**Kick-off memo: control and gas unit for furnace ALD**

Many laboratories own a tube furnace and want to coat by atomic layer deposition (ALD) without buying a dedicated reactor. We need a mobile control unit that meters and mixes four gases, pulses two precursor vapours into the mixture and feeds it to the furnace's reactor. Plan for 60 a year.

**Process**
- Dry gases arrive at the rear at 3 bar in 1/4 inch tube. Deliver at least 90, 180, 180 and 450 sccm, within 2% of full scale. The operator can shut each gas by hand from the front.
- Precursors have up to 30 mbar vapour pressure at room temperature, 15 to 30 °C. Their two cylinders are 38 mm across, up to 160 mm long with valve, hold 100 ml each and end in 1/4 inch female face seals. They stand in extracted air, and a spill of both is caught.
- Pulses go down to 20 ms, at 100 to 900 sccm total gas flow. Neither vapour may run back toward the other. Both shut if air or power fails.

**Interfaces**
- The reactor stands to the right. Its 1/4 inch face seal is 1,065 mm above the floor, give or take 8 mm. It has its own pump, which draws up to 3.5 A and which we switch.
- Services: 220 V, air at 0.4 to 0.7 MPa, a 50 mm extraction hose. Use at most 150 W without the pump.

**Size and handling**
- Floor space 850 wide by 950 mm deep; doorways 900 mm; mass up to 85 kg.
- The top carries 200 kg of instruments on four feet, at least 300 mm apart.
- Any structure above the top takes 150 N of downward hand load at its worst place.

**Service**
- We calibrate and repair flow metering and pulsing in our own workshop. Each such unit comes out alone.

We have a general instrument shop with machining, sheet metal, welding and electronics assembly. Suppliers cover castings, mouldings, springs, heat treatment, plating, coating, circuit boards and standard fittings.

## Design

**What sets the sizes**

The total flow of 900 sccm and the 30 mbar vapour pressure set the gas path. The 20 ms pulse sets the valve drive. The 200 kg load, or 490 N a foot, sets the top. The reactor's height puts the outlet well above a handy cabinet.

**Design decisions**

1. **Gas above, mains below.** The cabinet is a 600 mm cube on castors, divided by a sheet steel shelf. Extraction draws the upper bay through a 50 mm spigot, and grommets seal the cables through the shelf. Side-by-side bays would each be 270 mm wide. Neither the 404 mm rail of electrics nor the row of four flow controllers, 314 mm over their bases, would fit across one.

2. **A welded tube frame.** Covers must come off on several sides, so a folded shell would lose its stiffness wherever it opens. I use 30 x 30 x 1.5 mm S235 tube. The 3 mm deck lies on four 25 x 25 x 3 angles and a middle tube. Two feet 300 mm apart on one angle give at worst 490 x 195 x 390 / 540 = 69 N·m. On 465 mm³ that is 148 MPa, or 194 if the angle is free to bend sideways, against a yield of 235. With the load against one side, the top rail there sees about 100 N·m on about 1,200 mm³ at its insert holes, or 83 MPa.

3. **Our own flow controllers, on a common footprint.** Sealed bought units would go back to their maker for repair. Ours have a bought thermal sensor, a laminar bypass and a proportional valve in a 316L body. The bypass has 5, 10, 10 or 24 passages, for full scales of 100, 199, 199 and 499 sccm. Zero and span are set through holes in the lid. Each body is 124 mm over its face seals with two M4 feet on 69 x 18 mm, so a standard controller also fits.

4. **A valve that moves by microns.** Sapphire orifices of 100 to 250 µm pass full flow at an estimated lift of 9 to 18 µm. A sliding plunger would stick at such steps. Ours hangs on two flat springs, 0.15 mm clear of its tube all round.

5. **A mixing tank, then two restrictors.** The four streams meet in an 80 x 120 mm tank of about 0.5 litre, ahead of a baffle open only on the side away from the inlets. Each pulse valve gets its carrier through a 0.25 mm orifice gasket, which passes about 470 sccm per bar when choked.
   - At 100 sccm the pressure before them is 100 / 940 = 0.106 bar, over three times the highest vapour pressure.
   - At 900 sccm it is 0.96 bar.
   - Check valves here would not share a small flow: the first to open would take it all.

6. **Air-driven diaphragm valves.** A spring presses three 0.1 mm steel diaphragms on a PCTFE seat with about 190 N. A solenoid pulling that force over 0.7 mm would be large, and hot beside the vapour. A 33 mm piston has 799 mm² net of its tails, so 0.4 MPa gives 320 N. The spring needs about 215 N at full lift. A small solenoid pilot sits on each actuator to keep the air path short. Three thin plies bend at lower stress than one 0.3 mm sheet.

7. **Pulse valves beside the reactor.** Inside the cabinet they would need some 400 mm more line, or 6.5 cm³ to purge after every dose. They stand on an arm above the deck, joined to the outlet by a welded, electropolished manifold. Two M16 studs with jack and lock nuts move the whole head by -8 to +12 mm.

8. **A precursor rack in the extracted bay.** It has two spring clips, two shut-off valves, two purge valves and a welded 304 trough of about 240 ml. The unheated PTFE hoses to the pulse valves follow the height setting.

9. **Sloped console, recessed rear.** The screen centre is only about 590 mm above the floor, so its face leans back to be read standing. Below it are five needle valves, one for each gas and one for the mixture. PTFE packing holds their setting. The rear panel lies 110 mm inside the frame, which shelters the 66 mm deep air regulator.

**How the pieces are made at 60 a year**

- Frame: sawn tube, welded in a jig and powder coated. Slots and shims take up the 1 mm jig error.
- Panels, deck, trays and brackets: laser-cut and folded, with pressed-in nuts where the sheet is too thin to tap.
- Valve and controller parts: mostly turned or milled from bar. Sealing faces and their guides are cut in one chucking where they must run true.
- Gas lines: 6.35 x 0.9 mm 316L tube, bent to 15 mm radius. Lines inside the cabinet mostly end in ferrules; the manifold is butt-welded.
- Diaphragms: the one family with forming tools. They are hardened shut in those tools, because the 0.5 mm crown is too shallow to take a set cold.

**Bought parts**

Castors, touch screen, gauge, PLC and modules, power supplies, breaker, sockets, tube fittings, face seals, sensors, sapphire orifices, pilot valves, regulator, O-rings and fasteners.

**Order of assembly**

1. Weld and coat the frame; fit threaded inserts, castors, floor and shelf.
2. Fit valves, lines and screen to the console on the bench, then slide it in from the front.
3. Work rearward: tank, feed lines, check valves, controllers, filters, gauge, then the bench-plumbed precursor rack.
4. Fit the rear panel and pass its unions through one at a time.
5. Slide in the wired electrical plate and run the cables inside the cabinet.
6. Fit deck, stand, arm, manifold and pulse valves, then the outside hoses and cables.
7. Leak test, earth test, load the program, close the covers.

**Check against the brief**

| Target | Verdict |
|---|---|
| 60 a year | Met: only the diaphragms need forming tools |
| Flows 90/180/180/450 sccm | Met by design: 100/199/199/499 |
| Accuracy 2% | To be tested after calibration |
| Hand shut-off at front | Met: one needle valve per gas |
| Cylinders, extraction, 200 ml spill | Met: clips for 38 mm, 180 mm of height, male 1/4 inch face seals, 240 ml trough |
| 20 ms pulses | To be tested; travel is estimated at 5 ms |
| No back-flow from 100 sccm | To be tested; 106 mbar stands against 30 |
| Shut without air or power | Met: spring closes, pilot vents |
| Outlet 1,057 to 1,073 mm | Met: 1,055 to 1,075 |
| Pump 3.5 A | Running current met: 3.5 A plus 0.5 A on a 6 A breaker, the pump switched by a 16 A relay; starting to be tested |
| Air 0.4 to 0.7 MPa | Met: 320 N against 215 N at the low end; the regulator brings the high end down |
| 150 W | Met: 100 W; both supplies flat out take 90 / 0.8 = 113 W |
| Floor space and doorway | Met: about 735 mm wide with brake pedals swung out, 810 deep with hoses |
| 85 kg | Met by estimate: 74 kg without cylinders |
| 200 kg on top | Met by deck, frame and castors. On an uneven floor two castors at opposite corners could carry everything: 137 kg each with the load in the middle, which already rules out a 100 kg rating. With its feet 300 mm apart in a corner of the top, the load's middle lies 212 mm toward one of them. At worst the wheels trail to 336 mm from the cabinet's middle on that side and 388 mm on the other, and the nearer one carries (200 x (388 + 212) + 74 x 388) / 724 = 205 kg. The castors are rated at 250 kg |
| 150 N at the worst place | Met by calculation in the middle of the arm's end: with 50 N of own weight the 5 mm support sees 40 N·m on 579 mm³, or 69 MPa, ignoring its gussets. To be tested at a corner of the valve plate, where one stud takes most of the load: without the gussets, half the section could see 40 N·m on 290 mm³, or 138 MPa, against a yield of 235. In 3 mm sheet it would be 385 MPa. The 4 mm upright stands 23 mm behind the studs and sees more than the support: 40 + 200 x 0.023 = 45 N·m on 425 mm³, or 106 MPa, and 212 MPa if half of it took the load at a corner, so the test must watch it too. That is within a tenth of yield, so the true share must be worked out before release, or the upright made of 5 mm sheet, which brings it to 136 MPa |
| Own repair, units out alone | Met: face seals and two screws from above |

**Trade-offs and open points**

- The lines have no heaters, so a cold spot can condense vapour. PTFE also lets in some moisture. Both stay open: we must ask the buyer which precursors react with water, and how much colder than the cylinders the hoses can get. The first would need metal hoses, the second heated ones.
- The tank holds about 32 s of flow (500 cm³ / 940 sccm per bar), so a new gas mix takes a minute or two to settle.
- Pumping the tank out through the restrictors takes an estimated 20 minutes.
- Dosing needs at least 50 mbar before the restrictors, about 47 sccm.
- The castors' solid polyamide wheels roll louder than soft tyres.
- There is no stop button or cover switch. Covers need a tool. The two-pole rocker cuts the mains to the supplies and the pump, but inlet, breaker and rocker stay live until the unit is unplugged.

design.py (build123d, millimetres) builds the pieces and their assembly, and ends with product, the parts list, where each made piece names the folder of its shop programs. Its other words: bodies: what moves as one, the first standing still; joins: how the copies of a body hold; joints: a tree, each at 0 in the pose drawn; stops: copies that meet at the end of a range; followers: pushed along until they touch; springs: their two ends; order: each copy with the way it comes from, and how far; show: about six seconds of the product at work; carries: the load of its use; yearly: how many are made in a year; spec: the ratings, loads, sizes and flows of such a product; drives: what moves each axis; tools: tool points with their payload; harnesses: wires and cables with their ends, holds and runs, cut to length. Part 1 of 7:

FILE: design.py
"""Two-channel ALD control unit with four-channel MFC gas delivery."""

from functools import cache
from math import atan2, cos, degrees, hypot, radians, sin, tan

from build123d import *


UP, DOWN, LEFT, RIGHT, FRONT, BACK = (0, 0, 1), (0, 0, -1), (-1, 0, 0), (1, 0, 0), (0, -1, 0), (0, 1, 0)
SIDES = (-1, 1)
CLEAR = {3: 3.4, 4: 4.5, 5: 5.5, 6: 6.6, 16: 17.5}
COARSE = {3: 0.5, 4: 0.7, 5: 0.8, 6: 1, 16: 2}
CLINCH_HOLE = {3: 4.2, 4: 5.4, 5: 6.4, 6: 8.7}
RIVET_NUT_HOLE = {5: 7, 6: 9}

# Frame
CABINET, BASE_Z, MID_Z, DECK_Z = 600, 100, 400, 700
TUBE, TUBE_R = 30, 2.5
TUBE_WALL = 1.5
HALF, SPAN = CABINET / 2, CABINET - 2 * TUBE
RAIL = HALF - TUBE / 2
POST_NUT_Z = (455, 635)
BEARER, BEARER_WALL, BEARER_Y = 25, 3, (-240, -120, 120, 240)
GAP = 1.5
JIG_PLAY = 1  # the welding jig holds each post and rail within this of its place, and each cover strip to the rail above it
POST_SCREW_HOLE, SHIM_D = 7.5, 18  # the shims are picked from 0.5 to 2.5 to fill the gap at each post
PANEL_W = SPAN - 2 * GAP

# Covers, deck, floor and gas shelf
OPENING_H = MID_Z - BASE_Z - 1.5 * TUBE
LOWER_Z, UPPER_Z = (MID_Z + s * (TUBE + OPENING_H) / 2 for s in SIDES)
COVER_T, COVER_LIP, COVER_SET = 1.2, 12, 0.5
COVER_SCREW_X, COVER_SCREW_Z = 259, (12, 111)
COVER_SLOT, COVER_FOOT_GAP = 7, 3  # they take up the play of the posts and of the rails
STRIP_W, STRIP_T, STRIP_Z, COVER_HOOK = 22, 4, (-80, 118.5), (18, 8)  # without its screws a cover sinks onto the rail and hangs behind the strips
DECK_W, DECK_T, DECK_LIP = PANEL_W, 3, 20
DECK_STUD_X = 200
TRAY_W, TRAY_L, TRAY_T, TRAY_LIP = 536, 572, 1.5, 20
TRAY_SCREW_X, TRAY_SCREW_Y, TRAY_SLOT = 235, 278, 9.5
FLOOR_Z, SHELF_Z = BASE_Z + TUBE + TRAY_T, MID_Z + TUBE / 2 + TRAY_T
MAINS_HOLE, MAINS_GROMMETS = 20, {"inlet": (-220, 170), "rocker": (247, -225), "pump": (227, 170)}
SIGNAL_HOLE, SIGNAL_GROMMETS = 50, {"screen": (11, -170), "MFC": (203, -170), "rear": (110, 132)}
CABLE_D = {"inlet": 5.7, "rocker": 7, "pump": 5.7, "screen": 9.2, "MFC": 12, "rear": 14.2}  # of what each grommet seals
TIE_BRACKETS = {"screen": (19, -128), "MFC": (198, -128)}
TIE_BRACKET_W, TIE_BRACKET_H, TIE_BRACKET_T, TIE_BRACKET_FOOT, TIE_BRACKET_SCREWS = 24, 58, 1.5, (-12, 8), 12
TIE_NOTCH, TIE_NOTCH_Z = 6, 50

# Castors
CASTOR_XY, CASTOR_BOLTS, CASTOR_PLATE, CASTOR_PLATE_T = 256, 50, 66, 3
PAD, PAD_T = 76, 8
CASTOR_H = BASE_Z - PAD_T
WHEEL_D, WHEEL_W, HUB_D, AXLE_D, TRAIL = 68, 32, 46, 8, 26
PEDAL_PIVOT, PEDAL_THROW = (62, 0, 66), 30
CASTORS = {"front left": (-1, -1, -35), "front right": (1, -1, 10), "rear left": (-1, 1, 100), "rear right": (1, 1, 100)}

# Console
CONSOLE_T, CONSOLE_Y, CONSOLE_BACK, CHEEK_BACK = 1.5, -412, -288, -274
CONSOLE_Z, KNEE_Z, CONSOLE_TOP, SLOPE = 417, 513, DECK_Z - TUBE - GAP, 57
BROW_Y = CONSOLE_Y + (CONSOLE_TOP - KNEE_Z) / tan(radians(SLOPE))
GAUGE_AT, SCREEN_AT, ROCKER_AT = (-180, 92), (20, 94), (215, 91)  # across, and up the slope from the knee
GAUGE_FLANGE, GAUGE_FLANGE_T, GAUGE_CASE, GAUGE_DIAL, GAUGE_BOLTS, GAUGE_PORT = 88, 1.5, 63, 59, 78, -48
GAUGE_SWEEP, GAUGE_TICKS, GAUGE_ZERO = 270, 26, 27
GAUGE_SEAT, GAUGE_GASKET_T = 4, 1
SCREEN, SCREEN_CUT, SCREEN_FASCIA, PICTURE, SCREEN_CLAMP_X = (204, 150), (192, 138), (194, 140), (155, 87), 60
ROCKER, ROCKER_CUT = (25, 32), (22, 28)
KNOB_PITCH, KNOB_Z, KNOB_D, BEZEL_HOLE = 88, 468, 25, 28
KNOB_X = [KNOB_PITCH * k for k in range(-2, 3)]
VALVE_RAIL_Y, VALVE_RAIL_T, VALVE_RAIL_H = -392, 2, 44
AIR_SLOT, AIR_SLOT_PITCH, INTAKE_Y = (70, 5), (90, 14), -345
SCREEN_SERIAL, SCREEN_POWER, SCREEN_PORTS_Z = (-30, 20), (30, 20), -32
ROCKER_TABS, ROCKER_TABS_Z, CONSOLE_EARTH_AT = (11, 12), -29, (-320, 605)

# Rear panel
REAR_Y, REAR_T = 190, 1.5
REAR_Z, REAR_TOP = SHELF_Z + 2 * JIG_PLAY, DECK_Z - TUBE - 2 * JIG_PLAY
SOCKET_Z, SOCKET_PITCH, SOCKET_PINS = 611, 50, (5, 4, 2, 2, 3, 8)
SOCKET_X = [225 - SOCKET_PITCH * k for k in range(6)]
PUMP_SOCKET_AT, PUMP_SOCKET_SCREWS, CAP_PIVOT = (227, 542), 35, (0, 16, 11)
MAINS_AT, MAINS_CUT, MAINS_BODY, MAINS_SCREWS = (-235, 542), (28, 32), (27.4, 31.4), 36
SERIAL_AT, SERIAL_CUT, SERIAL_SCREWS, SERIAL_SLOT = (-130, SOCKET_Z), (20.6, 11.6), 25, 3.2  # for a D-sub of shell size E, IEC 60807
SERIAL_SHELL, SERIAL_FLANGE_T, JACK_THREAD, JACK_PITCH = (19.3, 10.7), 1, 2.85, 0.635  # jack posts 4-40
REGULATOR_AT, REGULATOR_SCREWS, REGULATOR_H, REGULATOR_PORT = (150, 475), 32, 28, 40
MAINS_TABS, MAINS_TABS_Z, SOCKET_CUPS_Z, PUMP_CUPS_Z, SERIAL_CUPS_Z = ((-7, -6), (7, -6), (0, 9)), -28, -11, -19, -8
REAR_EARTH_AT, SOFFIT_LAP, SOFFIT_LIP, FRAME_EARTH_AT = (-170, 570), 5, 22, (-155, 13)
INLET_Z, HOSE_PORT_Z, HOSE_PORT_X, VENT_X = 440, 490, (-105, -55), GAUGE_AT[0]
EXHAUST_AT, EXHAUST_D, EXHAUST_L, EXHAUST_FLANGE, EXHAUST_SCREWS, EXHAUST_T = (-125, 555), 50, 35, 64, 50, 1.5
SOURCE_UNION_X = (-172, -208)  # the unions of the source hoses, level with the sockets
BOOT_WALL, BOOT_GRIP, BOOT_Z, PUMP_BACK_D, PUMP_BOOT_Z, PUMP_BOOT_MOUTH = 1.5, 1.6, (-9, -42), 20, (-7, -22, -30), 14

# 1/4 inch tube, and its compression joint with 7/16-20 thread
LINE_D, LINE_WALL, LINE_R = 6.35, 0.9, 15
PORT_THREAD, PORT_PITCH, PORT_DEPTH, PORT_BORE, PORT_NECK, NUT_END = 11.11, 1.27, 8, 4.6, 9.5, 7.4
TUBE_SOCKET, BULKHEAD_HOLE, BULKHEAD_OUT, BULKHEAD_IN = 6.4, 11.5, 15, -22
CONNECTOR_L, SPIGOT_D, SPIGOT_L = 20, 8, 2
INLINE_L, CROSS_ARM = 52, 19.5
CROSS_Y, RETURN_Y, JOG_Y = 116, 70, -310
DROP_X = {"source A": -160, "source B": -208, "carrier B": -110, "carrier A": -60}  # where the hoses of the ALD valves pass the rear top rail
HOSE_CLIP_W, HOSE_CLIP_T, HOSE_CLIP_REACH = 12, 2, 12

# 1/4 inch face seal with 9/16-18 thread
SEAL_THREAD, SEAL_PITCH, BEAD_D, BEAD_H, GASKET_T = 14.29, 1.411, 7.85, 0.4, 0.7
GLAND_L, ADAPTER_L, WELD_MALE_L, WELD_STUB, NUT_BACK = 15, 32, 28, 6, 13
GASKET_D, GASKET_BORE = 11.9, 5.6
# Two like restrictors alone share the carrier between the ALD valves: 50 sccm stand at 110 mbar before each, and pass it at the speed of sound,
# so that no pulse runs back. With the MFCs shut, the reactor's pump draws the tank through them to 10 mbar in 3 minutes and to 0.05 mbar in 20
RESTRICTOR_BORE = 0.25

# Needle valve, along its stem from the back of the valve rail
NEEDLE_PORT, NEEDLE_SEAT, NEEDLE_SIDE, NEEDLE_FLAT, NEEDLE_NECK = -39, -24, -19, 9.5, 17
NEEDLE_PITCH, NEEDLE_TURNS, NEEDLE_D = 0.75, 4, 5
PACKING_D, PACKING_Z = 9, (8, 9, 14, 19.5)  # washer, packing, gland, gland nut's lip
NEEDLE_BODY_D, NEEDLE_BODY_L, NEEDLE_THREAD, NEEDLE_THREAD_Z, PANEL_THREAD = 22, 28, 6, -10, 12
ORIFICE_D, SIDE_HOLE, SIDE_FLAT_L = 2.5, 3, 20
GLAND_FLATS, GLAND_HOLE, GLAND_NUT_Z = 15, 5.5, (10, 18, 22)  # mouth, end of the thread, top
NEEDLE_SHOULDER = PACKING_Z[0] - NEEDLE_TURNS * NEEDLE_PITCH
KNOB_SKIRT, KNOB_LEVELS = 19, (13, 23, 35)  # rim, floor of the skirt, crown
KNOB_SCREW_Z, KNOB_FLAT_Y, KNOB_FLAT_L, NEEDLE_TOP = 26, -2, 5, 31

# Source rack for two precursor cylinders, in the extracted gas bay behind the upper left cover
RACK_X, RACK_Y, RACK_W, RACK_L, RACK_H, RACK_T = -234, -61, 56, 200, 243, 2
RACK_FOOT, RACK_SCREWS = 22, (28, 226)
TROUGH_T, TROUGH_LIP, TROUGH_BACK, TROUGH_RISE = 1.5, 25, 67, 5  # it stands above the cheeks' bends, and holds 240 ml
RACK_VALVE_X, RACK_VALVE_Z, RACK_PITCH, RACK_PANEL_H, RACK_PANEL_LIP = -252, 640, 50, 33, 14
SHUT_OFF_Y, PURGE_Y = ([RACK_Y + RACK_PITCH * (k - 1.5) for k in places] for places in ((0, 2), (1, 3)))
SOURCE_PORT_L, SOURCE_STUB_L, PURGE_CHECK_Z = 27, 30, 536
SOURCE_RUNS, SOURCE_LEAD = ((-102, 70), (-122, 50)), 30  # where each source line turns toward its union, and its straight before that
SOURCE_D, SOURCE_CLIP_W, SOURCE_CLIP_T, SOURCE_CLIP_HEEL, SOURCE_CLIP_MOUTH, SOURCE_CLIP_Z = 38, 14, 0.8, 12, 30, 60  # for cylinders up to 160 long with their valves

# Mass flow controller
MFC_OFFSET, MFC_Y = 55, -238
MFC_X = [x + MFC_OFFSET for x in KNOB_X[:4]]
MFC_L, MFC_W, MFC_H = 80, 30, 123
MFC_ENDS, MFC_AXIS, MFC_FEET = 124, 12.7, [(s * 69 / 2, s * 18 / 2) for s in SIDES]  # the common foot of a controller with 1/4 face seals
MFC_BASE_W, MFC_BASE_T, MFC_BASE_SCREWS = 50, 8, [(20 * s, -20 * s) for s in SIDES]
MFC_MALE_L, MFC_STUD_L, MFC_PORT_CORE, MFC_PORT_DEPTH = (MFC_ENDS - MFC_L) / 2, 10, 12.9, 13.5
BYPASS_D, BYPASS_LAND, BYPASS_TAIL, BYPASS_L = 12, 10, 10, 30
BYPASS_X, BYPASS_FIT, TAP_PITCH, SENSOR_H, SENSOR_SCREWS = -15, 0.03, 18, 14, 7  # the bypass is ground to r6, chilled, and shrunk in
POLE_X, CAVITY_Z, NOZZLE_TIP, NOZZLE_Z = 18, 22, 25, (-7, 0.7, 1.7)  # from the nozzle's shoulder: its end, the floor of its bore, the top of its hexagon
NOZZLE_SHIM, NOZZLE_RELIEF = 0.3, 2.3  # the shim is picked from 0.15 to 0.45 in steps of 0.05, so that the tip meets the jewel with the crown springs flat
NOZZLE_SHOULDER = CAVITY_Z + NOZZLE_SHIM
PLENUM_D, PLENUM_X, MFC_INLET, MFC_OUTLET, MFC_OUTLET_X, RETURN_HOLE, RETURN_HOLE_X = 11, 13.5, 5, 4, 22, 2.5, 24
BYPASS_HOLE, BYPASS_CIRCLE, TAP_D, TAP_SEAL = 0.53, 8, 1.5, (5.2, 0.75)
BYPASS_HOLES = (5, 10, 10, 24)  # for 100, 199, 199 and 499 sccm: each hole passes five times the 4 sccm of the sensor's capillary
POLE_THREAD, NOZZLE_THREAD, NOZZLE_FLATS, NOZZLE_BORE, NOZZLE_THROAT = 18, 5, 7, 2, 0.6
JEWEL_D, JEWEL_T, JEWEL_BEVEL, JEWEL_PROUD = 2, 1.4, 0.4, 0.2  # the nozzle's rim is staked over the bevel
JEWEL_BORES = (100, 150, 150, 250)  # microns: from 3 bar, each passes its channel's full flow at a lift of 9 to 18
MFC_TAPPED = {"foot": 6.5, "port": 11, "sensor": 5.5, "pole": 6.5, "nozzle": 7.5}  # depths of the body's threads
NOZZLE_SEAL, NOZZLE_LEAD, NOZZLE_HOLE_Z = (5.5, 1.9), (6.1, 0.5), 12  # counterbore for O-ring 3.8 x 1; its 30 degree mouth; floor of the core hole
PORT_SEAL, PORT_LEAD = (15.6, 2.5, 12.3), (16.4, 0.7)  # O-ring port 9/16-18: counterbore, depth and the stud's neck, for O-ring 12 x 2; its 30 degree mouth
LID_SPIGOT, LID_WINDOW, LID_WINDOW_R, LID_BEVEL = (76.6, 26.6), (42, 16), 2.5, 1.5
CARRIER_T, CARRIER_Y, CARRIER_TOP, LID_Z, LID_SCREWS = 1.5, 12, 116, 118, 66
SLEEVE_L, SLEEVE_WALL, SLEEVE_R = MFC_L, 1.5, 2
BOARD_T, MFC_BOARD, MFC_BOARD_HOLES, MFC_BOARD_Z, STANDOFF_L, DSUB_Y = 1.6, (64, 44), (56, 20), 92, 8, -4
MFC_TRIMMERS, TRIMMER_HOLE, TRIMMER_Y = [(24.5 * s, 18) for s in SIDES], 3.5, 0  # screws of zero and span on the board, and their holes in the lid
MFC_NETS = ("+15V", "0V", "-15V", "SET", "FLOW", "AGND", "ON", "SCREEN")  # the valve stays shut unless the PLC puts 24 V on ON
MFC_DSUB_Y, DSUB_LOCKS = 15.6, 33.3  # the D-sub's pins on the board, and its board locks
MFC_PINS = (4, 1, 14, 9, 3, 10, 12, 15)  # of those nets on the D-sub 15
MFC_HEADERS = {"J2": (-4, -17, ["UP", "TAP", "0V"]), "J3": (13, -17, ["+15V", "VALVE"])}  # sensor and coil: place on the board, and nets

# Proportional valve of the flow controller, from the underside of its body
POLE_FLANGE, POLE_FLATS, POLE_SPIGOT, POLE_SEAT, POLE_ROOM = 26, (22, 2), 5.5, 14.5, 12.5
POLE_D, POLE_BORE, POLE_WELD_Z = 9.6, 8, 50
POLE_WELD = 0.5  # groove of the seam between tube and core, which is dressed flush
POLE_GROOVE = (23.6, 19.4, 1.15)  # for O-ring 20 x 1.5
PLUNGER_D, PLUNGER_Z, PLUNGER_LIFT, PLUNGER_POCKET, AIR_GAP = 7.7, (31, 46), 0.5, 4, 0.7
COLLAR_D, COLLAR_Z = 9.5, (31.5, 32.3)
CORE_Z, CORE_STUD = (PLUNGER_Z[1] + AIR_GAP, 58), (6, 68)
TIP_D, TIP_T, TIP_PROUD = 3, 2, 0.5
HOLDER_FLATS, HOLDER_THREAD, HOLDER_Z = 5, 3, (28, 35)  # its shoulder, and the end of its stud
CROWN_T, CROWN_HUB, RETAINER_H = 0.15, 5.5, 3.5  # 3.2 N/mm a spring
CROWN_SLOT, CROWN_SLOT_R, CROWN_SLOT_SWEEP = 0.45, (3.3, 4.4, 5.8), 220  # each of three slots winds outward through these radii
CROWN_Z = (HOLDER_Z[0], PLUNGER_Z[0] - CROWN_T)
SPACER_H = CROWN_Z[1] - CROWN_Z[0] - CROWN_T
PLUNGER_SPRING, PLUNGER_SPRING_Z = (0.3, 3.6, 8, 12), (38, 47.7)  # wire, outside, coils and free length for 0.6 N on the jewel
COIL_Z, CAN_D, CAN_BORE, CAN_TOP, FLUX_WASHER_T = (34, 60), 25, 22.6, 2, 3
BOBBIN_D, BOBBIN_CHEEK, WINDING_D, LEAD_HOLE, LEAD_AT = 22.4, 1.5, (12.8, 22), 3.5, (-4, -7.5)
BOBBIN_L = COIL_Z[1] - COIL_Z[0] - CAN_TOP - FLUX_WASHER_T
WINDING = (2360, 0.16, 0.125)  # turns, wire and amps: 112 ohms

# In-line filter, check valve and relief valve, along the flow from the mouth that takes their tube stub
INLINE_FLATS, INLINE_Z, INLINE_THREAD, INLINE_THREAD_Z = 19, (12, 18, 41), 14, 26  # the hexagons of inlet and body meet at the middle height
INLINE_GROOVE, INLINE_SEAT, INLINE_BORE, INLINE_OUTLET = (11.8, 2), 27, 10.6, 3  # groove for O-ring 11.5 x 1.5
FILTER_D, FILTER_T, FILTER_GAP = 12.9, 1.5, 0.3
POPPET_FLATS, POPPET_Z, POPPET_LIFT, POPPET_SEAL_D, POPPET_POCKET, POPPET_PORT = 9, (27.5, 36.5), 1.5, 7, 4.5, (2.5, 33)
POPPET_SPRING, POPPET_SPRING_Z = (0.35, 4.2, 8, 9), (30.5, POPPET_Z[1] + POPPET_LIFT)  # opens at 20 kPa
RELIEF_SPRING = (0.5, 4.2, 6, 9.1)  # opens at 0.15 MPa, the end of the gauge's scale

# Mixing tank
TANK_D, TANK_L, TANK_WALL, TANK_CAP_T, TANK_PORT_PITCH = 80, 120, 2, 4, 24
TANK_X, TANK_Y, TANK_Z = sum(MFC_X) / 4, 14, 500
TANK_PORTS = [TANK_PORT_PITCH * (k - 1.5) for k in range(4)]
BAFFLE_X, BAFFLE_T, BAFFLE_HOLE, BAFFLE_CIRCLE, BAFFLE_HOLES = 44, 1.5, 4, 60, 5
U_BOLTS, TANK_STAND_T, TANK_FEET = (98, TANK_D + 6), 2, (146, 80)

# Electrical plate
PLATE_Y, PLATE_W, PLATE_H, PLATE_T, PLATE_FOOT, PLATE_LIP = -40, 520, 235, 2, 40, 30
PLATE_SCREW_X, PLATE_SCREW_Y = (-220, 0, 220), 22
DIN_X, DIN_Z, DIN_L, DIN_SCREWS = -55, 120, 404, (-180, 0, 180)
DUCT_W, DUCT_H, DUCT_PITCH, SHORT_DUCT, LONG_DUCT = 25, 40, 20, 240, 400
DUCTS = {"mains": (-135, 25, SHORT_DUCT), "signal": (130, 25, SHORT_DUCT), "control": (50, 215, LONG_DUCT)}
PLATE_EARTH_AT = (-248, 58)
RAIL_UNITS = {  # left edge of each copy on the plate, width, height, depth, terminals in a row
    "Breaker": ([-249], 36, 82, 70, 2),
    "Earth terminal": ([-212, -206, -152], 6, 50, 48, 1),
    "Terminal": ([-200, -194, -158], 6, 50, 48, 1),
    "Live terminal": ([-188], 18, 50, 48, 3),
    "Neutral terminal": ([-170], 12, 50, 48, 2),
    "Pump relay": ([-145], 18, 82, 62, 2),
    "Control supply": ([-122], 40, 90, 100, 4),
    "Analogue supply": ([-77], 40, 90, 100, 4),
    "PLC": ([-32], 80, 90, 75, 12),
    "Analogue input module": ([48], 45, 90, 75, 7),  # the modules plug into the PLC's bus at their sides
    "Analogue output module": ([93], 45, 90, 75, 7),
}
RAIL_HOOK = ((17.5, 7.5), (17.5, 6.5), (16.9, 6.5), (18, 3))
TOGGLE_L, TOGGLE_TILT, SUPPLY_VENTS = 15, 35, range(14, 66, 6)
END_CLAMP_W, END_CLAMP_X, PLC_PORT_X = 6, (-252, 141), 12
EARTH_WASHER_T, EARTH_RING_T, EARTH_NUT_H, TIE_MOUNT_H = 0.5, 0.8, 3.2, 5

# Interface board
IO_BOARD, IO_BOARD_HOLES, IO_BOARD_X, IO_HEADER_Y = (100, 100), (91, 91), 203, 42
IO_HEADERS = {  # place on the board, and nets from pin 1 on
    "J1": (-29.5, IO_HEADER_Y, ["+24V", "0V", "+15V", "0V", "-15V"]),
    "J2": (11.5, IO_HEADER_Y, ["PUMP_ON", "0V", "+24V_PLC", "0V", "RF_READY", "LIFT_B", "ON1", "ON2", "ON3", "ON4", "+24V_PLC", "0V", "+24V_PLC", "0V"]),
    "J3": (-31, -IO_HEADER_Y, ["DOSE_A", "DOSE_B", "RF_ON", "PUMP_ON"]),
    "J4": (-5, -IO_HEADER_Y, ["FLOW1", "FLOW2", "FLOW3", "FLOW4", "PRESSURE", "VACUUM", "AGND"]),
    "J5": (26, -IO_HEADER_Y, ["SET1", "SET2", "AGND", "SET3", "SET4", "AGND"]),
    **{f"J{5 + k}": (20 * k - 50, -22, [f"{net}{k}" if net in ("SET", "FLOW", "ON") else net for net in MFC_NETS]) for k in range(1, 5)},
    "J10": (-23, 31, ["+24V_FIELD", "0V", "PRESSURE", "AGND", "SCREEN", "+24V_FIELD", "0V", "VACUUM", "AGND", "SCREEN"]),
    "J11": (22, 31, ["RF_ON", "0V", "+24V_FIELD", "RF_READY", "+24V_FIELD", "PILOT_A", "+24V_FIELD", "PILOT_B", "+24V_FIELD", "0V", "LIFT_B"]),
}

# Valve stand
STAND_X, STAND_Y = 320, -75
FOOT_X, FOOT_L, FOOT_T = (-80, 45), 220, 4
FOOT_SCREW_X, FOOT_SCREW_Y, FURNACE_SCREWS = (255, RAIL), 97, ((30, 97), (30, 0))
COLUMN_D, COLUMN_H, COLUMN_PITCH, COLUMN_SPIGOT = 28, 147, 144, 12
STUD_D, STUD_L, STUD_IN, HEIGHT_RANGE = 16, 92, 25, (-8, 12)
GUIDE_D, GUIDE_BORE, GUIDE_H, GUIDE_SPIGOT = 26, 16.2, 12, (20, 2.5)
SUPPORT_Z, SUPPORT_T, SUPPORT_W, SUPPORT_H, SUPPORT_X = 874, 5, 180, 97, (-24, 30)
UPRIGHT_T, UPRIGHT_W, UPRIGHT_Z, CREST_W, CREST_H = 4, 166, (886, 1084), 76, 16  # its foot clears the support's bend
UPRIGHT_X = STAND_X + SUPPORT_X[1] - SUPPORT_T - UPRIGHT_T
UPRIGHT_SCREWS, UPRIGHT_SLOTS, UPRIGHT_EYE = ((-61, 909), (61, 909), (0, 962)), ((930, 972), (1052, 1084)), (-46, 1074)
ARM_Z, ARM_T, ARM_W, ARM_L, ARM_H, ARM_END_T = 1030, 2, 112, 206, 49, 6
DOUBLER_T, DOUBLER_L = 5, 100
ARM_TIP = 8  # the lip at the arm's tip is as short as the brake folds it
ARM_KNEE, ARM_TAPER, NOTCH_L, NOTCH_H = 59, 170, 40, 32
ARM_X = UPRIGHT_X - ARM_END_T
ARM_SCREWS = [(42 * s, z) for s in SIDES for z in (990, 1021)]
VALVE_PLATE_X, VALVE_PLATE_W, VALVE_PLATE_T = (100, 314), 150, 4
VALVE_PLATE_Z = ARM_Z + VALVE_PLATE_T
VALVE_PLATE_SCREWS = [(x, 20 * s) for x in (200, 275) for s in SIDES]
THUMB_SCREW_AT = (305, -52)
SPANNER_WINDOW, SPANNER_WINDOW_X = (24, 28), 37.5  # under the nuts of the face seals
ALD_BASE_W, ALD_BASE_L, ALD_BASE_T, ALD_BASE_SCREWS, ALD_BASE_PLAY = 32, 52, 6, [(7 * s, 27) for s in SIDES], 3

# ALD valve, from the underside of its body
ALD_X, ALD_PITCH, ALD_Z = 159, 90, VALVE_PLATE_Z + ALD_BASE_T
ALD_BODY, ALD_BODY_H, ALD_AXIS, ALD_FEET, ALD_FEET_L = 28, 20, 11, ((-9, -9), (9, 9)), 7.5
SEAT_D, SEAT_H, SEAT_Z, SEAT_LAND, ALD_LIFT = 7, 3, 25.9, (4.6, 5.6), 0.7
SEAT_PRESS, SEAT_COLLAR, SEAT_COLLAR_Z = 0.1, 8.2, 25.5  # the collar is staked over the seat's bevel
LEDGE_Z, DIAPHRAGM_D, DIAPHRAGM_T, PLIES, DOME_H, BACKING_H = 26, 20.9, 0.1, 3, 0.5, 0.4
STEM_HEAD, STEM_PAD, STEM_PAD_PROUD, PAD_CROWN_R = (12, 5), (10, 3), 1, 60
LEAK_PORT, LEAK_PORT_Z, STEM_PIN_HOLE, PISTON_BOSS, PISTON_HEXAGON = 2.5, 45, 2, 12, (10, 6)  # a pin through the port holds the stem while a socket turns the piston
BONNET_NUT_Z, BONNET_NUT_FLATS, BONNET_SHOULDER, NECK_D = (21.5, 43), 27, 38, 14
BONNET_THREAD, ALD_TOP, CHAMBER_D, CHAMBER_Z, SEAT_BORE, SWEEP_D, SWEEP_X, ALD_PORT_DEPTHS = 24, 30, 19.5, 24.5, 4, 4, 6.8, (9.5, 9.5, 16)
NECK_THREAD_Z, PAD_BORE, PAD_ROOM, CAP_THREAD, VENT_D, VENT_Y = 48, 12.5, 8, 35, 2.5, 13.5
CLOSING_SPRING, SPRING_GUIDE = (3, 23, 3, 25.5), 16.4  # wire, outside, coils and free length: 190 N, of which 120 stay on the seat at 0.15 MPa; slack before the cap's thread ends
STEM_THREAD, STEM_THREAD_L, AIR_BORE, AIR_HOLE, AIR_HOLE_Z, AIR_THREAD = 3, 5, 2.5, 2, 67.5, 5
ACTUATOR_D, ACTUATOR_Z, CAP_T = 38, (57, 105), 3
CYLINDER_D, CYLINDER_Z, PISTON_D, PISTON_Z, PISTON_STOP = 33, (68, 92), 32.8, (69, 76), 82
SPRING_POCKET, SPRING_SEAT_Z = 24, 72
REGISTER_D, REGISTER_Z, REGISTER_PLAY, NECK_RELIEF = 10, 64, 0.02, 1.5  # H7/g6 from the bonnet's shoulder up: the cylinder stands within 0.03 of the stem's guide
LIFT_SHIM_D, LIFT_SHIM_T = 12.5, 0.5  # the shim is picked from 0.3 to 0.7 in steps of 0.05, to set the lift
CAP_SPIGOT_D, CAP_SPIGOT_L, CAP_RECESS = 36, 2, 2.5  # H7/g6: the cap's bore stands within 0.06 of the stem's guide, and the tail has 0.09 a side
AIR_GALLERY_D, AIR_GALLERY_Z = 8, 65.5
BONNET_TOP, TAIL_D, TAIL_TOP, PISTON_GROOVE, STEM_GROOVE = 67.5, 5.8, 91, 29.45, 4.35  # for O-rings 29 x 2 and 4.2 x 1
STEM_BORE, STEM_D, STEM_TOP, STEM_RING_Z = 6, 5.93, 48, (58, 87.5)
PILOT_TURN, PILOT_R, PILOT_W, PILOT_Z, PILOT_SCREW_Z, PILOT_BRACKET_T = (180, 100), (24, 42), 19, (57, 101), (64, 86), 3
PILOT_BRACKET_W, PILOT_BRACKET_TOE, CAP_SCREWS = 18, 8, [(12.5, 4.5 * s) for s in SIDES]
PILOT_INLET_Z, PILOT_EXHAUST_Z, PILOT_OUTLET_R, ELBOW_Z, ELBOW_ARM, INLET_BEND, INLET_ARM = 75, 94, 29, 13.5, 11, 40, 15
LIFT_SENSOR_AT, LIFT_SENSOR_Z, LIFT_SENSOR_L = (-12, 6.2), 77, 33
TEE_X, TEE, TEE_ARM, OUTLET_Z, OUTLET_RISE = 250, 8, 10.5, 1063, 30
OUTLET_PORT, OUTLET_TIP, OUTLET_HOLE = -16, 28, 15.5
AIR_D, PUSH_IN = 10, 15
COUPLING_AT, COUPLING_WAY, COUPLING_L, SPLITTER_L, SPLITTER_PITCH = (54, 285, 961), (5, -2, 2), 32, 24, 9


# ---------------------------------------------------------------- features

def at(point, z=UP, x=None):
    """The place at a point, with its z axis and, if given, its x axis."""
    return Location(Plane(origin=point, z_dir=z, x_dir=x))


def spot(place, x=0, y=0, z=0):
    return list((place * Pos(x, y, z)).position)


def way(place, x=0, y=0, z=1):
    return list((place * Pos(x, y, z)).position - place.position)


def corners(length, width):
    return [(sx * length / 2, sy * width / 2) for sx in SIDES for sy in SIDES]


def outline(points, plane=Plane.XZ):
    """A closed sketch; on the XZ plane it is the half section (r, z) of a turned piece."""
    with BuildSketch(plane) as sketch:
        with BuildLine():
            Polyline(*points, close=True)
        make_face()
    return sketch.sketch


def folded(points, t, plane):
    """Section of a sheet that lies to the left of the line through the points; inner bend radius t."""
    p = [Vector(q) for q in points]
    normals = [Vector(0, 0, 1).cross(b - a).normalized() for a, b in zip(p, p[1:])]
    other = [q + (m + n) * (t / (1 + m.dot(n))) for q, m, n in zip(p, normals[:1] + normals, normals + normals[-1:])]
    radii = [2 * t if m.cross(n).Z > 0 else t for m, n in zip(normals, normals[1:])]
    with BuildSketch(plane) as sketch:
        with BuildLine():
            FilletPolyline(*p, radius=radii)
            FilletPolyline(*other, radius=[3 * t - r for r in radii])
            Line(p[0], other[0])
            Line(p[-1], other[-1])
        make_face()
    return sketch.sketch


def boss(d, z0, z1, mode=Mode.ADD):
    with Locations((0, 0, (z0 + z1) / 2)):
        Cylinder(d / 2, abs(z1 - z0), mode=mode)


def bore(d, z0, z1):
    boss(d, z0, z1, Mode.SUBTRACT)


def taper(d0, d1, z0, z1, mode=Mode.ADD):
    with Locations((0, 0, (z0 + z1) / 2)):
        Cone(*(d0 / 2, d1 / 2)[::1 if z1 > z0 else -1], abs(z1 - z0), mode=mode)


def thread(d, pitch, z0, z1, relief=0):
    """An outside thread, with its lead chamfer at z1 and, against a shoulder at z0, a relief groove."""
    sense, lead = 1 if z1 > z0 else -1, round(0.65 * pitch, 1)
    if relief:
        boss(d - 2 * lead - 0.1, z0, z0 + sense * relief)
    boss(d, z0 + sense * relief, z1 - sense * lead)
    taper(d, d - 2 * lead, z1 - sense * lead, z1)


def lead_in(d, mouth, sense):
    """The 20 degree mouth of a bore that an O-ring passes; sense points into the bore."""
    taper(d + 0.8, d, mouth, mouth + 1.1 * sense, Mode.SUBTRACT)


def block(length, width, z0, z1, mode=Mode.ADD):
    with Locations((0, 0, (z0 + z1) / 2)):
        Box(length, width, abs(z1 - z0), mode=mode)


def pocket(length, width, z0, z1):
    block(length, width, z0, z1, Mode.SUBTRACT)


def holes(d, places, z0, z1, plane=Plane.XY):
    with Locations(plane), Locations(*places):
        bore(d, z0, z1)


@cache
def hexagon(flats, z0, z1):
    """A length of hexagon bar with its corners chamfered at both ends."""
    r, c = flats / 2, flats / 16
    with BuildPart() as bar:
        with BuildSketch(Plane.XY.offset(z0)):
            RegularPolygon(r, 6, major_radius=False)
        extrude(amount=z1 - z0)
        revolve(outline([(0, z0), (r - 0.1, z0), (1.18 * r, z0 + c), (1.18 * r, z1 - c), (r - 0.1, z1), (0, z1)]), mode=Mode.INTERSECT)
    return bar.part


def compression_end(length):
    """Male end of a 1/4 inch compression joint, 7/16-20, its mouth at z = 0."""
    thread(PORT_THREAD, PORT_PITCH, -PORT_DEPTH, 0)
    boss(PORT_NECK, -length, -PORT_DEPTH)


def compression_socket(length):
    """Ferrule cone, tube socket and bore of that end."""
    with Locations((0, 0, -1.25)):
        Cone(3.4, 4.3, 2.5, mode=Mode.SUBTRACT)
    bore(TUBE_SOCKET, -PORT_DEPTH, 0)
    bore(PORT_BORE, -length, 0)


def make_ring(outside, inside, height):
    with BuildPart() as ring:
        boss(outside, 0, height)
        bore(inside, 0, height)
    return ring.part


def make_disc(d, height):
    with BuildPart() as disc:
        boss(d, 0, height)
    return disc.part


def coil_spring(sizes, z0, z1):
    wire, outside, _, _ = sizes
    return make_ring(outside, outside - 2 * wire, z1 - z0)


# ---------------------------------------------------------------- standard parts

@cache
def make_screw(standard, d, length):
    head_d, head_h, key = {
        "ISO7380": {3: (5.7, 1.65, 2), 4: (7.6, 2.2, 2.5), 5: (9.5, 2.75, 3), 6: (10.5, 3.3, 4)},
        "ISO4762": {3: (5.5, 3, 2.5), 4: (7, 4, 3), 6: (10, 6, 5)},
        "ISO10642": {3: (6.72, 0, 2), 4: (8.96, 0, 2.5)},
        "ISO4026": {3: (3, 0, 1.5), 5: (5, 0, 2.5)},
    }[standard][d]
    r, rim = d / 2, head_d / 2
    with BuildPart() as screw:
        boss(d, -length, 0)
        if standard == "ISO7380":
            with BuildSketch(Plane.XZ):
                with BuildLine():
                    Polyline((0.4 * rim, head_h), (0, head_h), (0, 0), (rim, 0), (rim, 0.15 * head_h))
                    RadiusArc((0.4 * rim, head_h), (rim, 0.15 * head_h), 1.1 * rim)
                make_face()
            revolve()
        elif standard == "ISO4762":
            boss(head_d, 0, head_h)
        elif standard == "ISO10642":
            revolve(outline([(0, 0), (rim, 0), (r, r - rim), (0, r - rim)]))
        with BuildSketch(Plane.XY.offset(head_h)):
            RegularPolygon(key / 2, 6, major_radius=False)
        extrude(amount=-0.4 * d, mode=Mode.SUBTRACT)
    return screw.part


def make_hex_bolt(d, length, flats, head_h):
    with BuildPart() as bolt:
        add(hexagon(flats, 0, head_h))
        boss(d, -length, 0)
    return bolt.part


@cache
def make_nut(d, flats, height):
    with BuildPart() as nut:
        add(hexagon(flats, 0, height))
        bore(d, 0, height)
    return nut.part


def make_clinch_nut(d):
    body_d, height = {3: (6.3, 1.5), 4: (7.9, 2), 5: (8.7, 2), 6: (11, 4)}[d]
    with BuildPart() as nut:
        boss(body_d, 0, height)
        boss(CLINCH_HOLE[d], -0.9, 0)
        bore(d, -0.9, height)
    return nut.part


def make_rivet_nut(d):
    with BuildPart() as nut:
        boss(RIVET_NUT_HOLE[d], -12, 0)
        bore(d, -12, 0)
    return nut.part


def make_post_shim():
    with BuildPart() as shim:
        add(make_ring(SHIM_D, CLEAR[6], GAP))
        with Locations((SHIM_D / 2, 0)):
            pocket(SHIM_D, CLEAR[6], 0, GAP)
    return shim.part


def make_o_ring(inside, cord):
    with BuildPart() as ring:
        Torus((inside + cord) / 2, cord / 2)
    return ring.part


def make_grommet(hole, cable_d):
    """It closes on its cables, and keeps the air of the gas bay from the mains gear below."""
    with BuildPart() as grommet:
        boss(hole + 6, 0, 2.5)
        boss(hole, -TRAY_T, 0)
        boss(hole + 4, -TRAY_T - 2.5, -TRAY_T)
        bore(cable_d, -5, 5)
    return grommet.part


def make_tie_mount():
    """Self-adhesive base; the cable lies along x, and its tie passes under the bridge."""
    with BuildPart() as mount:
        block(20, 20, 0, 1.5)
        block(10, 8, 0, TIE_MOUNT_H)
        pocket(5.5, 8, 1.5, TIE_MOUNT_H - 1.5)
    return mount.part


def make_hose_clip():
    """P-clip about its screw; the hose lies along x"""
    r = LINE_D / 2 + HOSE_CLIP_T
    with BuildPart() as clip:
        with BuildSketch(Plane.YZ):
            with Locations((-HOSE_CLIP_REACH, 0)):
                Rectangle(HOSE_CLIP_REACH + HOSE_CLIP_W / 2, HOSE_CLIP_T, align=Align.MIN)
            with Locations((-HOSE_CLIP_REACH, r)):
                Circle(r)
                Circle(LINE_D / 2, mode=Mode.SUBTRACT)
        extrude(amount=HOSE_CLIP_W / 2, both=True)
        bore(CLEAR[5], 0, HOSE_CLIP_T)
    return clip.part


# ---------------------------------------------------------------- frame

@cache
def square_tube(length, mitred=False):
    with BuildPart() as tube:
        with BuildSketch(Plane.YZ):
            RectangleRounded(TUBE, TUBE, TUBE_R)
            RectangleRounded(TUBE - 2 * TUBE_WALL, TUBE - 2 * TUBE_WALL, TUBE_R - TUBE_WALL, mode=Mode.SUBTRACT)
        extrude(amount=length / 2, both=True)
        if mitred:
            extrude(outline([(0, RAIL), (-CABINET, RAIL - CABINET), (CABINET, RAIL - CABINET)], Plane.XY), amount=TUBE, both=True, mode=Mode.INTERSECT)
    return tube.part


def drilled_tube(length, mitred, d, places):
    with BuildPart() as tube:
        add(square_tube(length, mitred))
        holes(d, places, 0, TUBE)
    return tube.part


def make_ring_rail():
    return square_tube(CABINET, True)


def make_floor_rail():
    return drilled_tube(CABINET, True, RIVET_NUT_HOLE[5], [(s * TRAY_SCREW_X, RAIL - TRAY_SCREW_Y) for s in SIDES])


def make_stand_rail():
    return drilled_tube(CABINET, True, RIVET_NUT_HOLE[6], [(STAND_Y + s * FOOT_SCREW_Y, 0) for s in SIDES])


HOSE_CLIP_SCREWS = [x + HOSE_CLIP_REACH for x in DROP_X.values()]


def make_hose_rail():
    """The rear top rail, with the rivet nuts of the hose clips in its outer wall"""
    with BuildPart() as rail:
        add(make_ring_rail())
        holes(RIVET_NUT_HOLE[5], [(-x, 0) for x in HOSE_CLIP_SCREWS], 0, TUBE, Plane.XZ)
    return rail.part


def make_side_rail():
    return square_tube(SPAN)


def make_deck_beam():
    return square_tube(SPAN)  # under the middle of the deck


def make_shelf_rail():
    return drilled_tube(SPAN, False, RIVET_NUT_HOLE[5], [(s * TRAY_SCREW_X, RAIL - TRAY_SCREW_Y) for s in SIDES])


def make_corner_post():
    return drilled_tube(SPAN, False, RIVET_NUT_HOLE[6], [(z - MID_Z, 0) for z in POST_NUT_Z])


def make_deck_bearer():
    b, t = BEARER / 2, BEARER_WALL
    with BuildPart() as bearer:
        extrude(outline([(-b, 0), (-b, -t), (b - t, -t), (b - t, -BEARER), (b, -BEARER), (b, 0)], Plane.YZ), amount=SPAN / 2, both=True)
        holes(CLEAR[6], [(s * DECK_STUD_X, 0) for s in SIDES], -t, 0)
    return bearer.part


def make_cover_strip():
    with BuildPart() as strip:
        with Locations((0, sum(STRIP_Z) / 2)):
            block(STRIP_W, STRIP_Z[1] - STRIP_Z[0], 0, STRIP_T)
        holes(4, [(0, z) for z in COVER_SCREW_Z], 0, STRIP_T)
    return strip.part


def make_castor_pad():
    with BuildPart() as pad:
        with BuildSketch():
            RectangleRounded(PAD, PAD, 5)
        extrude(amount=PAD_T)
        holes(6, corners(CASTOR_BOLTS, CASTOR_BOLTS), 0, PAD_T)
    return pad.part


def make_soffit():
    """Roof of the rear recess, flush with the top rail's underside. The groove between them, which a dressed weld fills, is drawn open"""
    depth = SPAN / 2 - REAR_Y + SOFFIT_LAP
    with BuildPart() as soffit:
        extrude(folded([(-depth, SOFFIT_LIP), (-depth, 0), (0, 0)], REAR_T, Plane.YZ), amount=SPAN / 2, both=True)
        holes(4, [FRAME_EARTH_AT], depth - REAR_T, depth, Plane.XZ)
    return soffit.part


# ---------------------------------------------------------------- covers, deck, floor and shelf

COVER_SCREWS = [(s * COVER_SCREW_X, z) for s in SIDES for z in COVER_SCREW_Z]
DECK_STUDS = [(s * DECK_STUD_X, y) for y in BEARER_Y[:3] for s in SIDES]
DECK_NUTS, RAIL_NUTS = ([(x, STAND_Y + s * FOOT_SCREW_Y) for s in SIDES] for x in FOOT_SCREW_X)
TRAY_SCREWS = [(sx * TRAY_SCREW_X, sy * TRAY_SCREW_Y) for sy in SIDES for sx in SIDES]
PLATE_SCREWS = [(x, PLATE_Y + PLATE_SCREW_Y) for x in PLATE_SCREW_X]
MFC_SCREWS = [(x - across, MFC_Y + along) for x in MFC_X for along, across in MFC_BASE_SCREWS]
TANK_SCREWS = [(TANK_X + x, TANK_Y + y) for x, y in corners(*TANK_FEET)]
RACK_FEET = [(RACK_X + x, RACK_Y + y) for x, y in corners(*RACK_SCREWS)]


def make_cover():
    top, foot, (reach, drop) = OPENING_H / 2 - GAP, COVER_FOOT_GAP - OPENING_H / 2, COVER_HOOK
    with BuildPart() as cover:
        extrude(folded([(top - drop, -reach), (top, -reach), (top, 0), (foot, 0), (foot, -COVER_LIP)], COVER_T, Plane.YZ), amount=PANEL_W / 2, both=True)
        with BuildSketch(), Locations(*COVER_SCREWS):
            SlotOverall(COVER_SLOT, CLEAR[4])
        extrude(amount=-COVER_T, mode=Mode.SUBTRACT)
    return cover.part


def make_vent_cover():
    with BuildPart() as cover:
        add(make_cover())
        with BuildSketch():  # air leaves the electrical bay here
            with Locations((0, 55)), GridLocations(*AIR_SLOT_PITCH, 4, 6):
                SlotOverall(*AIR_SLOT)
        extrude(amount=-COVER_T, mode=Mode.SUBTRACT)
    return cover.part


def make_deck():
    h = DECK_W / 2
    with BuildPart() as deck:
        extrude(folded([(h, -DECK_LIP), (h, 0), (-h, 0), (-h, -DECK_LIP)], DECK_T, Plane.YZ), amount=h, both=True)
        holes(5, DECK_STUDS, -DECK_T, 0)
        holes(CLINCH_HOLE[6], DECK_NUTS, -DECK_T, 0)
    return deck.part


@cache
def tray():
    """Sheet that lies on the front and rear rails, its sides folded down between them."""
    w = TRAY_W / 2
    with BuildPart() as sheet:
        extrude(folded([(w, -TRAY_LIP), (w, 0), (-w, 0), (-w, -TRAY_LIP)], TRAY_T, Plane.XZ), amount=TRAY_L / 2, both=True)
        with Locations(*corners(TRAY_W, TRAY_L)):
            pocket(6 * TRAY_T, TRAY_L - SPAN + 4 * JIG_PLAY, -TRAY_LIP, 1)
        with BuildSketch(), Locations(*TRAY_SCREWS):
            SlotOverall(TRAY_SLOT, CLEAR[5], rotation=90)
        extrude(amount=-TRAY_T, mode=Mode.SUBTRACT)
    return sheet.part


def make_floor():
    with BuildPart() as floor:
        add(tray())
        holes(CLINCH_HOLE[5], PLATE_SCREWS, -TRAY_T, 0)
        with BuildSketch():  # air enters under the supplies
            with Locations((0, PLATE_Y - 100)), GridLocations(*AIR_SLOT_PITCH, 4, 6):
                SlotOverall(*AIR_SLOT)
        extrude(amount=-TRAY_T, mode=Mode.SUBTRACT)
    return floor.part


BRACKET_SCREWS = [(x + s * TIE_BRACKET_SCREWS / 2, y) for x, y in TIE_BRACKETS.values() for s in SIDES]


def make_gas_shelf():
    with BuildPart() as shelf:
        add(tray())
        holes(CLINCH_HOLE[4], MFC_SCREWS, -TRAY_T, 0)
        holes(CLINCH_HOLE[5], TANK_SCREWS + RACK_FEET, -TRAY_T, 0)
        holes(MAINS_HOLE, MAINS_GROMMETS.values(), -TRAY_T, 0)
        holes(SIGNAL_HOLE, SIGNAL_GROMMETS.values(), -TRAY_T, 0)
        holes(CLEAR[4], BRACKET_SCREWS, -TRAY_T, 0)
    return shelf.part


def make_tie_bracket():
    """The cables lie along its back, and their tie in its two notches"""
    heel, toe = TIE_BRACKET_FOOT
    with BuildPart() as bracket:
        extrude(folded([(heel, TIE_BRACKET_H), (heel, 0), (toe, 0)], TIE_BRACKET_T, Plane.YZ), amount=TIE_BRACKET_W / 2, both=True)
        holes(CLEAR[4], [(s * TIE_BRACKET_SCREWS / 2, 0) for s in SIDES], 0, TIE_BRACKET_T)
        with BuildSketch(Plane.XZ), Locations(*[(s * TIE_BRACKET_W / 2, TIE_NOTCH_Z) for s in SIDES]):
            SlotOverall(TIE_BRACKET_W - 2 * TIE_NOTCH, TIE_NOTCH)
        extrude(amount=-heel, mode=Mode.SUBTRACT)
    return bracket.part


# ---------------------------------------------------------------- castors

def make_castor_plate():
    with BuildPart() as plate:
        with BuildSketch(Plane.XY.offset(CASTOR_H)):
            RectangleRounded(CASTOR_PLATE, CASTOR_PLATE, 7)
        extrude(amount=-CASTOR_PLATE_T)
        boss(50, CASTOR_H - 10, CASTOR_H)  # ball race
        boss(12, CASTOR_H - 16, CASTOR_H)  # king pin
        boss(18, CASTOR_H - 18, CASTOR_H - 16)
        holes(CLEAR[6], corners(CASTOR_BOLTS, CASTOR_BOLTS), 0, CASTOR_H)
    return plate.part

def make_castor_fork(braked=False):
    top, axle, inside = CASTOR_H - 10, WHEEL_D / 2, WHEEL_W + 4
    nose = [(TRAIL + 14, 56), (70, 58), (70, 73), (22, 73), (22, top - 6)] if braked else [(TRAIL + 10, 66), (22, top - 6)]
    with BuildPart() as fork:
        with BuildSketch(Plane.XZ):
            Polygon((-22, top - 6), (-22, top - 14), (TRAIL - 7, axle - 7), (TRAIL + 10, axle), *nose, align=None)
            with Locations((TRAIL, axle)):
                Circle(10.5)
        extrude(amount=inside / 2 + 3, both=True)
        with Locations(*[(TRAIL, s * (inside / 2 - 2)) for s in SIDES]):  # ribs pressed into the legs
            boss(14, axle, top - 10)
        pocket(200, inside, 0, top)
        boss(56, top - 6, top)
        bore(12.2, top - 6, top)
        with Locations(at((TRAIL, 0, axle), BACK)):
            boss(AXLE_D, -inside / 2 - 4, inside / 2 + 12)
            add(hexagon(13, inside / 2 + 3, inside / 2 + 9))
            add(hexagon(13, -inside / 2 - 8, -inside / 2 - 3))
        if braked:
            with Locations(at(PEDAL_PIVOT, BACK)):
                boss(5, -inside / 2 - 4, inside / 2 + 4)
    return fork.part


def make_castor_hub():
    r, w = HUB_D / 2, WHEEL_W / 2
    side = [(AXLE_D / 2 + 0.1, w + 1.8), (8, w + 1.8), (9, w - 4), (r - 4, w - 4), (r - 3, w), (r, w)]
    with BuildPart() as hub:
        revolve(outline(side + [(x, -z) for x, z in reversed(side)]))
    return hub.part


def make_castor_tyre():
    with BuildPart() as tyre:
        Cylinder(WHEEL_D / 2, WHEEL_W)
        fillet(tyre.edges().filter_by(GeomType.CIRCLE), 6)
        bore(HUB_D, -WHEEL_W, WHEEL_W)
    return tyre.part


def make_brake_pedal():
    with BuildPart() as pedal:
        with BuildSketch(Plane.XZ) as side:
            Polygon((-16, 1), (-6, -5), (24, -11), (46, -2), (44, 6), (24, 0), (4, 6), (-16, 5), align=None)
            fillet(side.vertices(), 1.5)
            Circle(2.6, mode=Mode.SUBTRACT)
        extrude(amount=WHEEL_W / 2 + 1.8, both=True)
    return pedal.part


# ---------------------------------------------------------------- console

SLOPE_PLANE = Plane(origin=(0, CONSOLE_Y, KNEE_Z), x_dir=RIGHT, z_dir=(0, -sin(radians(SLOPE)), cos(radians(SLOPE))))
CONSOLE = Pos(0, CONSOLE_Y, KNEE_Z)
GAUGE_SCREWS = [(GAUGE_BOLTS / 2 * cos(radians(a)), GAUGE_BOLTS / 2 * sin(radians(a))) for a in (90, 210, 330)]


def console_line(back, inset=0):
    """Side view of the console about its knee, anticlockwise from the top."""
    top, bottom = CONSOLE_TOP - KNEE_Z - inset, CONSOLE_Z - KNEE_Z + inset
    brow = BROW_Y - CONSOLE_Y + inset * tan(radians(SLOPE / 2))
    knee = -inset * tan(radians(45 - SLOPE / 2))
    return [(back - CONSOLE_Y, top), (brow, top), (inset, knee), (inset, bottom), (back - CONSOLE_Y, bottom)]


def make_console_skin():
    with BuildPart() as skin:
        extrude(folded(console_line(CONSOLE_BACK), CONSOLE_T, Plane.YZ), amount=PANEL_W / 2, both=True)
        with BuildSketch(Plane.XY.rotated((SLOPE, 0, 0))):
            with Locations(SCREEN_AT):
                RectangleRounded(*SCREEN_CUT, 1)
            with Locations(ROCKER_AT):
                Rectangle(*ROCKER_CUT)
            with Locations(GAUGE_AT):
                Circle(GAUGE_CASE / 2 + 0.5)
                with Locations(*GAUGE_SCREWS):
                    Circle(CLEAR[4] / 2)
        extrude(amount=-CONSOLE_T, mode=Mode.SUBTRACT)
        holes(BEZEL_HOLE, [(x, KNOB_Z - KNEE_Z) for x in KNOB_X], -CONSOLE_T, 0, Plane.XZ)
        with BuildSketch(Plane.XY.offset(CONSOLE_Z - KNEE_Z)):  # air enters the gas bay here
            with Locations((0, INTAKE_Y - CONSOLE_Y)), GridLocations(*AIR_SLOT_PITCH, 4, 2):
                SlotOverall(*AIR_SLOT)
        extrude(amount=CONSOLE_T, mode=Mode.SUBTRACT)
    return skin.part


def make_console_cheek():
    with BuildPart() as cheek:
        with BuildSketch() as side:
            Polygon(*console_line(CHEEK_BACK, CONSOLE_T), align=None)
            fillet(side.vertices(), CONSOLE_T)
        extrude(amount=CONSOLE_T)
        holes(POST_SCREW_HOLE, [(-RAIL - CONSOLE_Y, z - KNEE_Z) for z in POST_NUT_Z], 0, CONSOLE_T)
    return cheek.part


def make_earthed_cheek():
    with BuildPart() as cheek:
        add(make_console_cheek())
        holes(4, [(CONSOLE_EARTH_AT[0] - CONSOLE_Y, CONSOLE_EARTH_AT[1] - KNEE_Z)], 0, CONSOLE_T)
    return cheek.part


def make_valve_rail():
    h, t = VALVE_RAIL_H / 2, VALVE_RAIL_T
    with BuildPart() as rail:
        extrude(folded([(h, -12), (h, t), (-h, t), (-h, -12)], t, Plane.YZ), amount=PANEL_W / 2 - CONSOLE_T, both=True)
        holes(PANEL_THREAD + 1.5, [(x, 0) for x in KNOB_X], 0, t)  # play to centre each knob in its bezel
    return rail.part


def make_knob_bezel():
    r = BEZEL_HOLE / 2
    with BuildPart() as bezel:
        revolve(outline([(r - 1, -4), (r - 0.2, -4), (r + 0.3, -CONSOLE_T), (r, -CONSOLE_T), (r, 0), (r + 1, 0), (r + 1, 1), (r, 2), (r - 1, 2)]))
    return bezel.part


def make_screen_case():
    with BuildPart() as case:
        with BuildSketch():
            RectangleRounded(*SCREEN, 3)
        extrude(amount=5)
        chamfer(case.edges().group_by(Axis.Z)[-1], 1.5)
        pocket(*SCREEN_FASCIA, 4, 5)
        pocket(*PICTURE, 2, 5)
        block(SCREEN_CUT[0] - 1, SCREEN_CUT[1] - 1, -30, 0)
        with Locations(*corners(2 * SCREEN_CLAMP_X, SCREEN_CUT[1] - 1)):  # slots for the clamps
            pocket(10, 8, -18, -12)
        with Locations(SCREEN_SERIAL):  # D-sub 9
            block(31, 12.5, SCREEN_PORTS_Z, -30)
        with Locations(SCREEN_POWER):  # 24 V terminal
            block(12, 9, SCREEN_PORTS_Z, -30)
    return case.part


def make_screen_fascia():
    with BuildPart() as fascia:
        block(*SCREEN_FASCIA, 4, 5)
        pocket(*PICTURE, 4, 5)
    return fascia.part


def make_screen_glass():
    with BuildPart() as glass:
        block(*PICTURE, 2, 4)
    return glass.part


def make_screen_clamp():
    with BuildPart() as clamp:
        with Locations((0, 3)):
            block(10, 14, -18, -12)
        with Locations((0, 6)):
            boss(4, -24, -CONSOLE_T)
            boss(7, -27, -24)
    return clamp.part
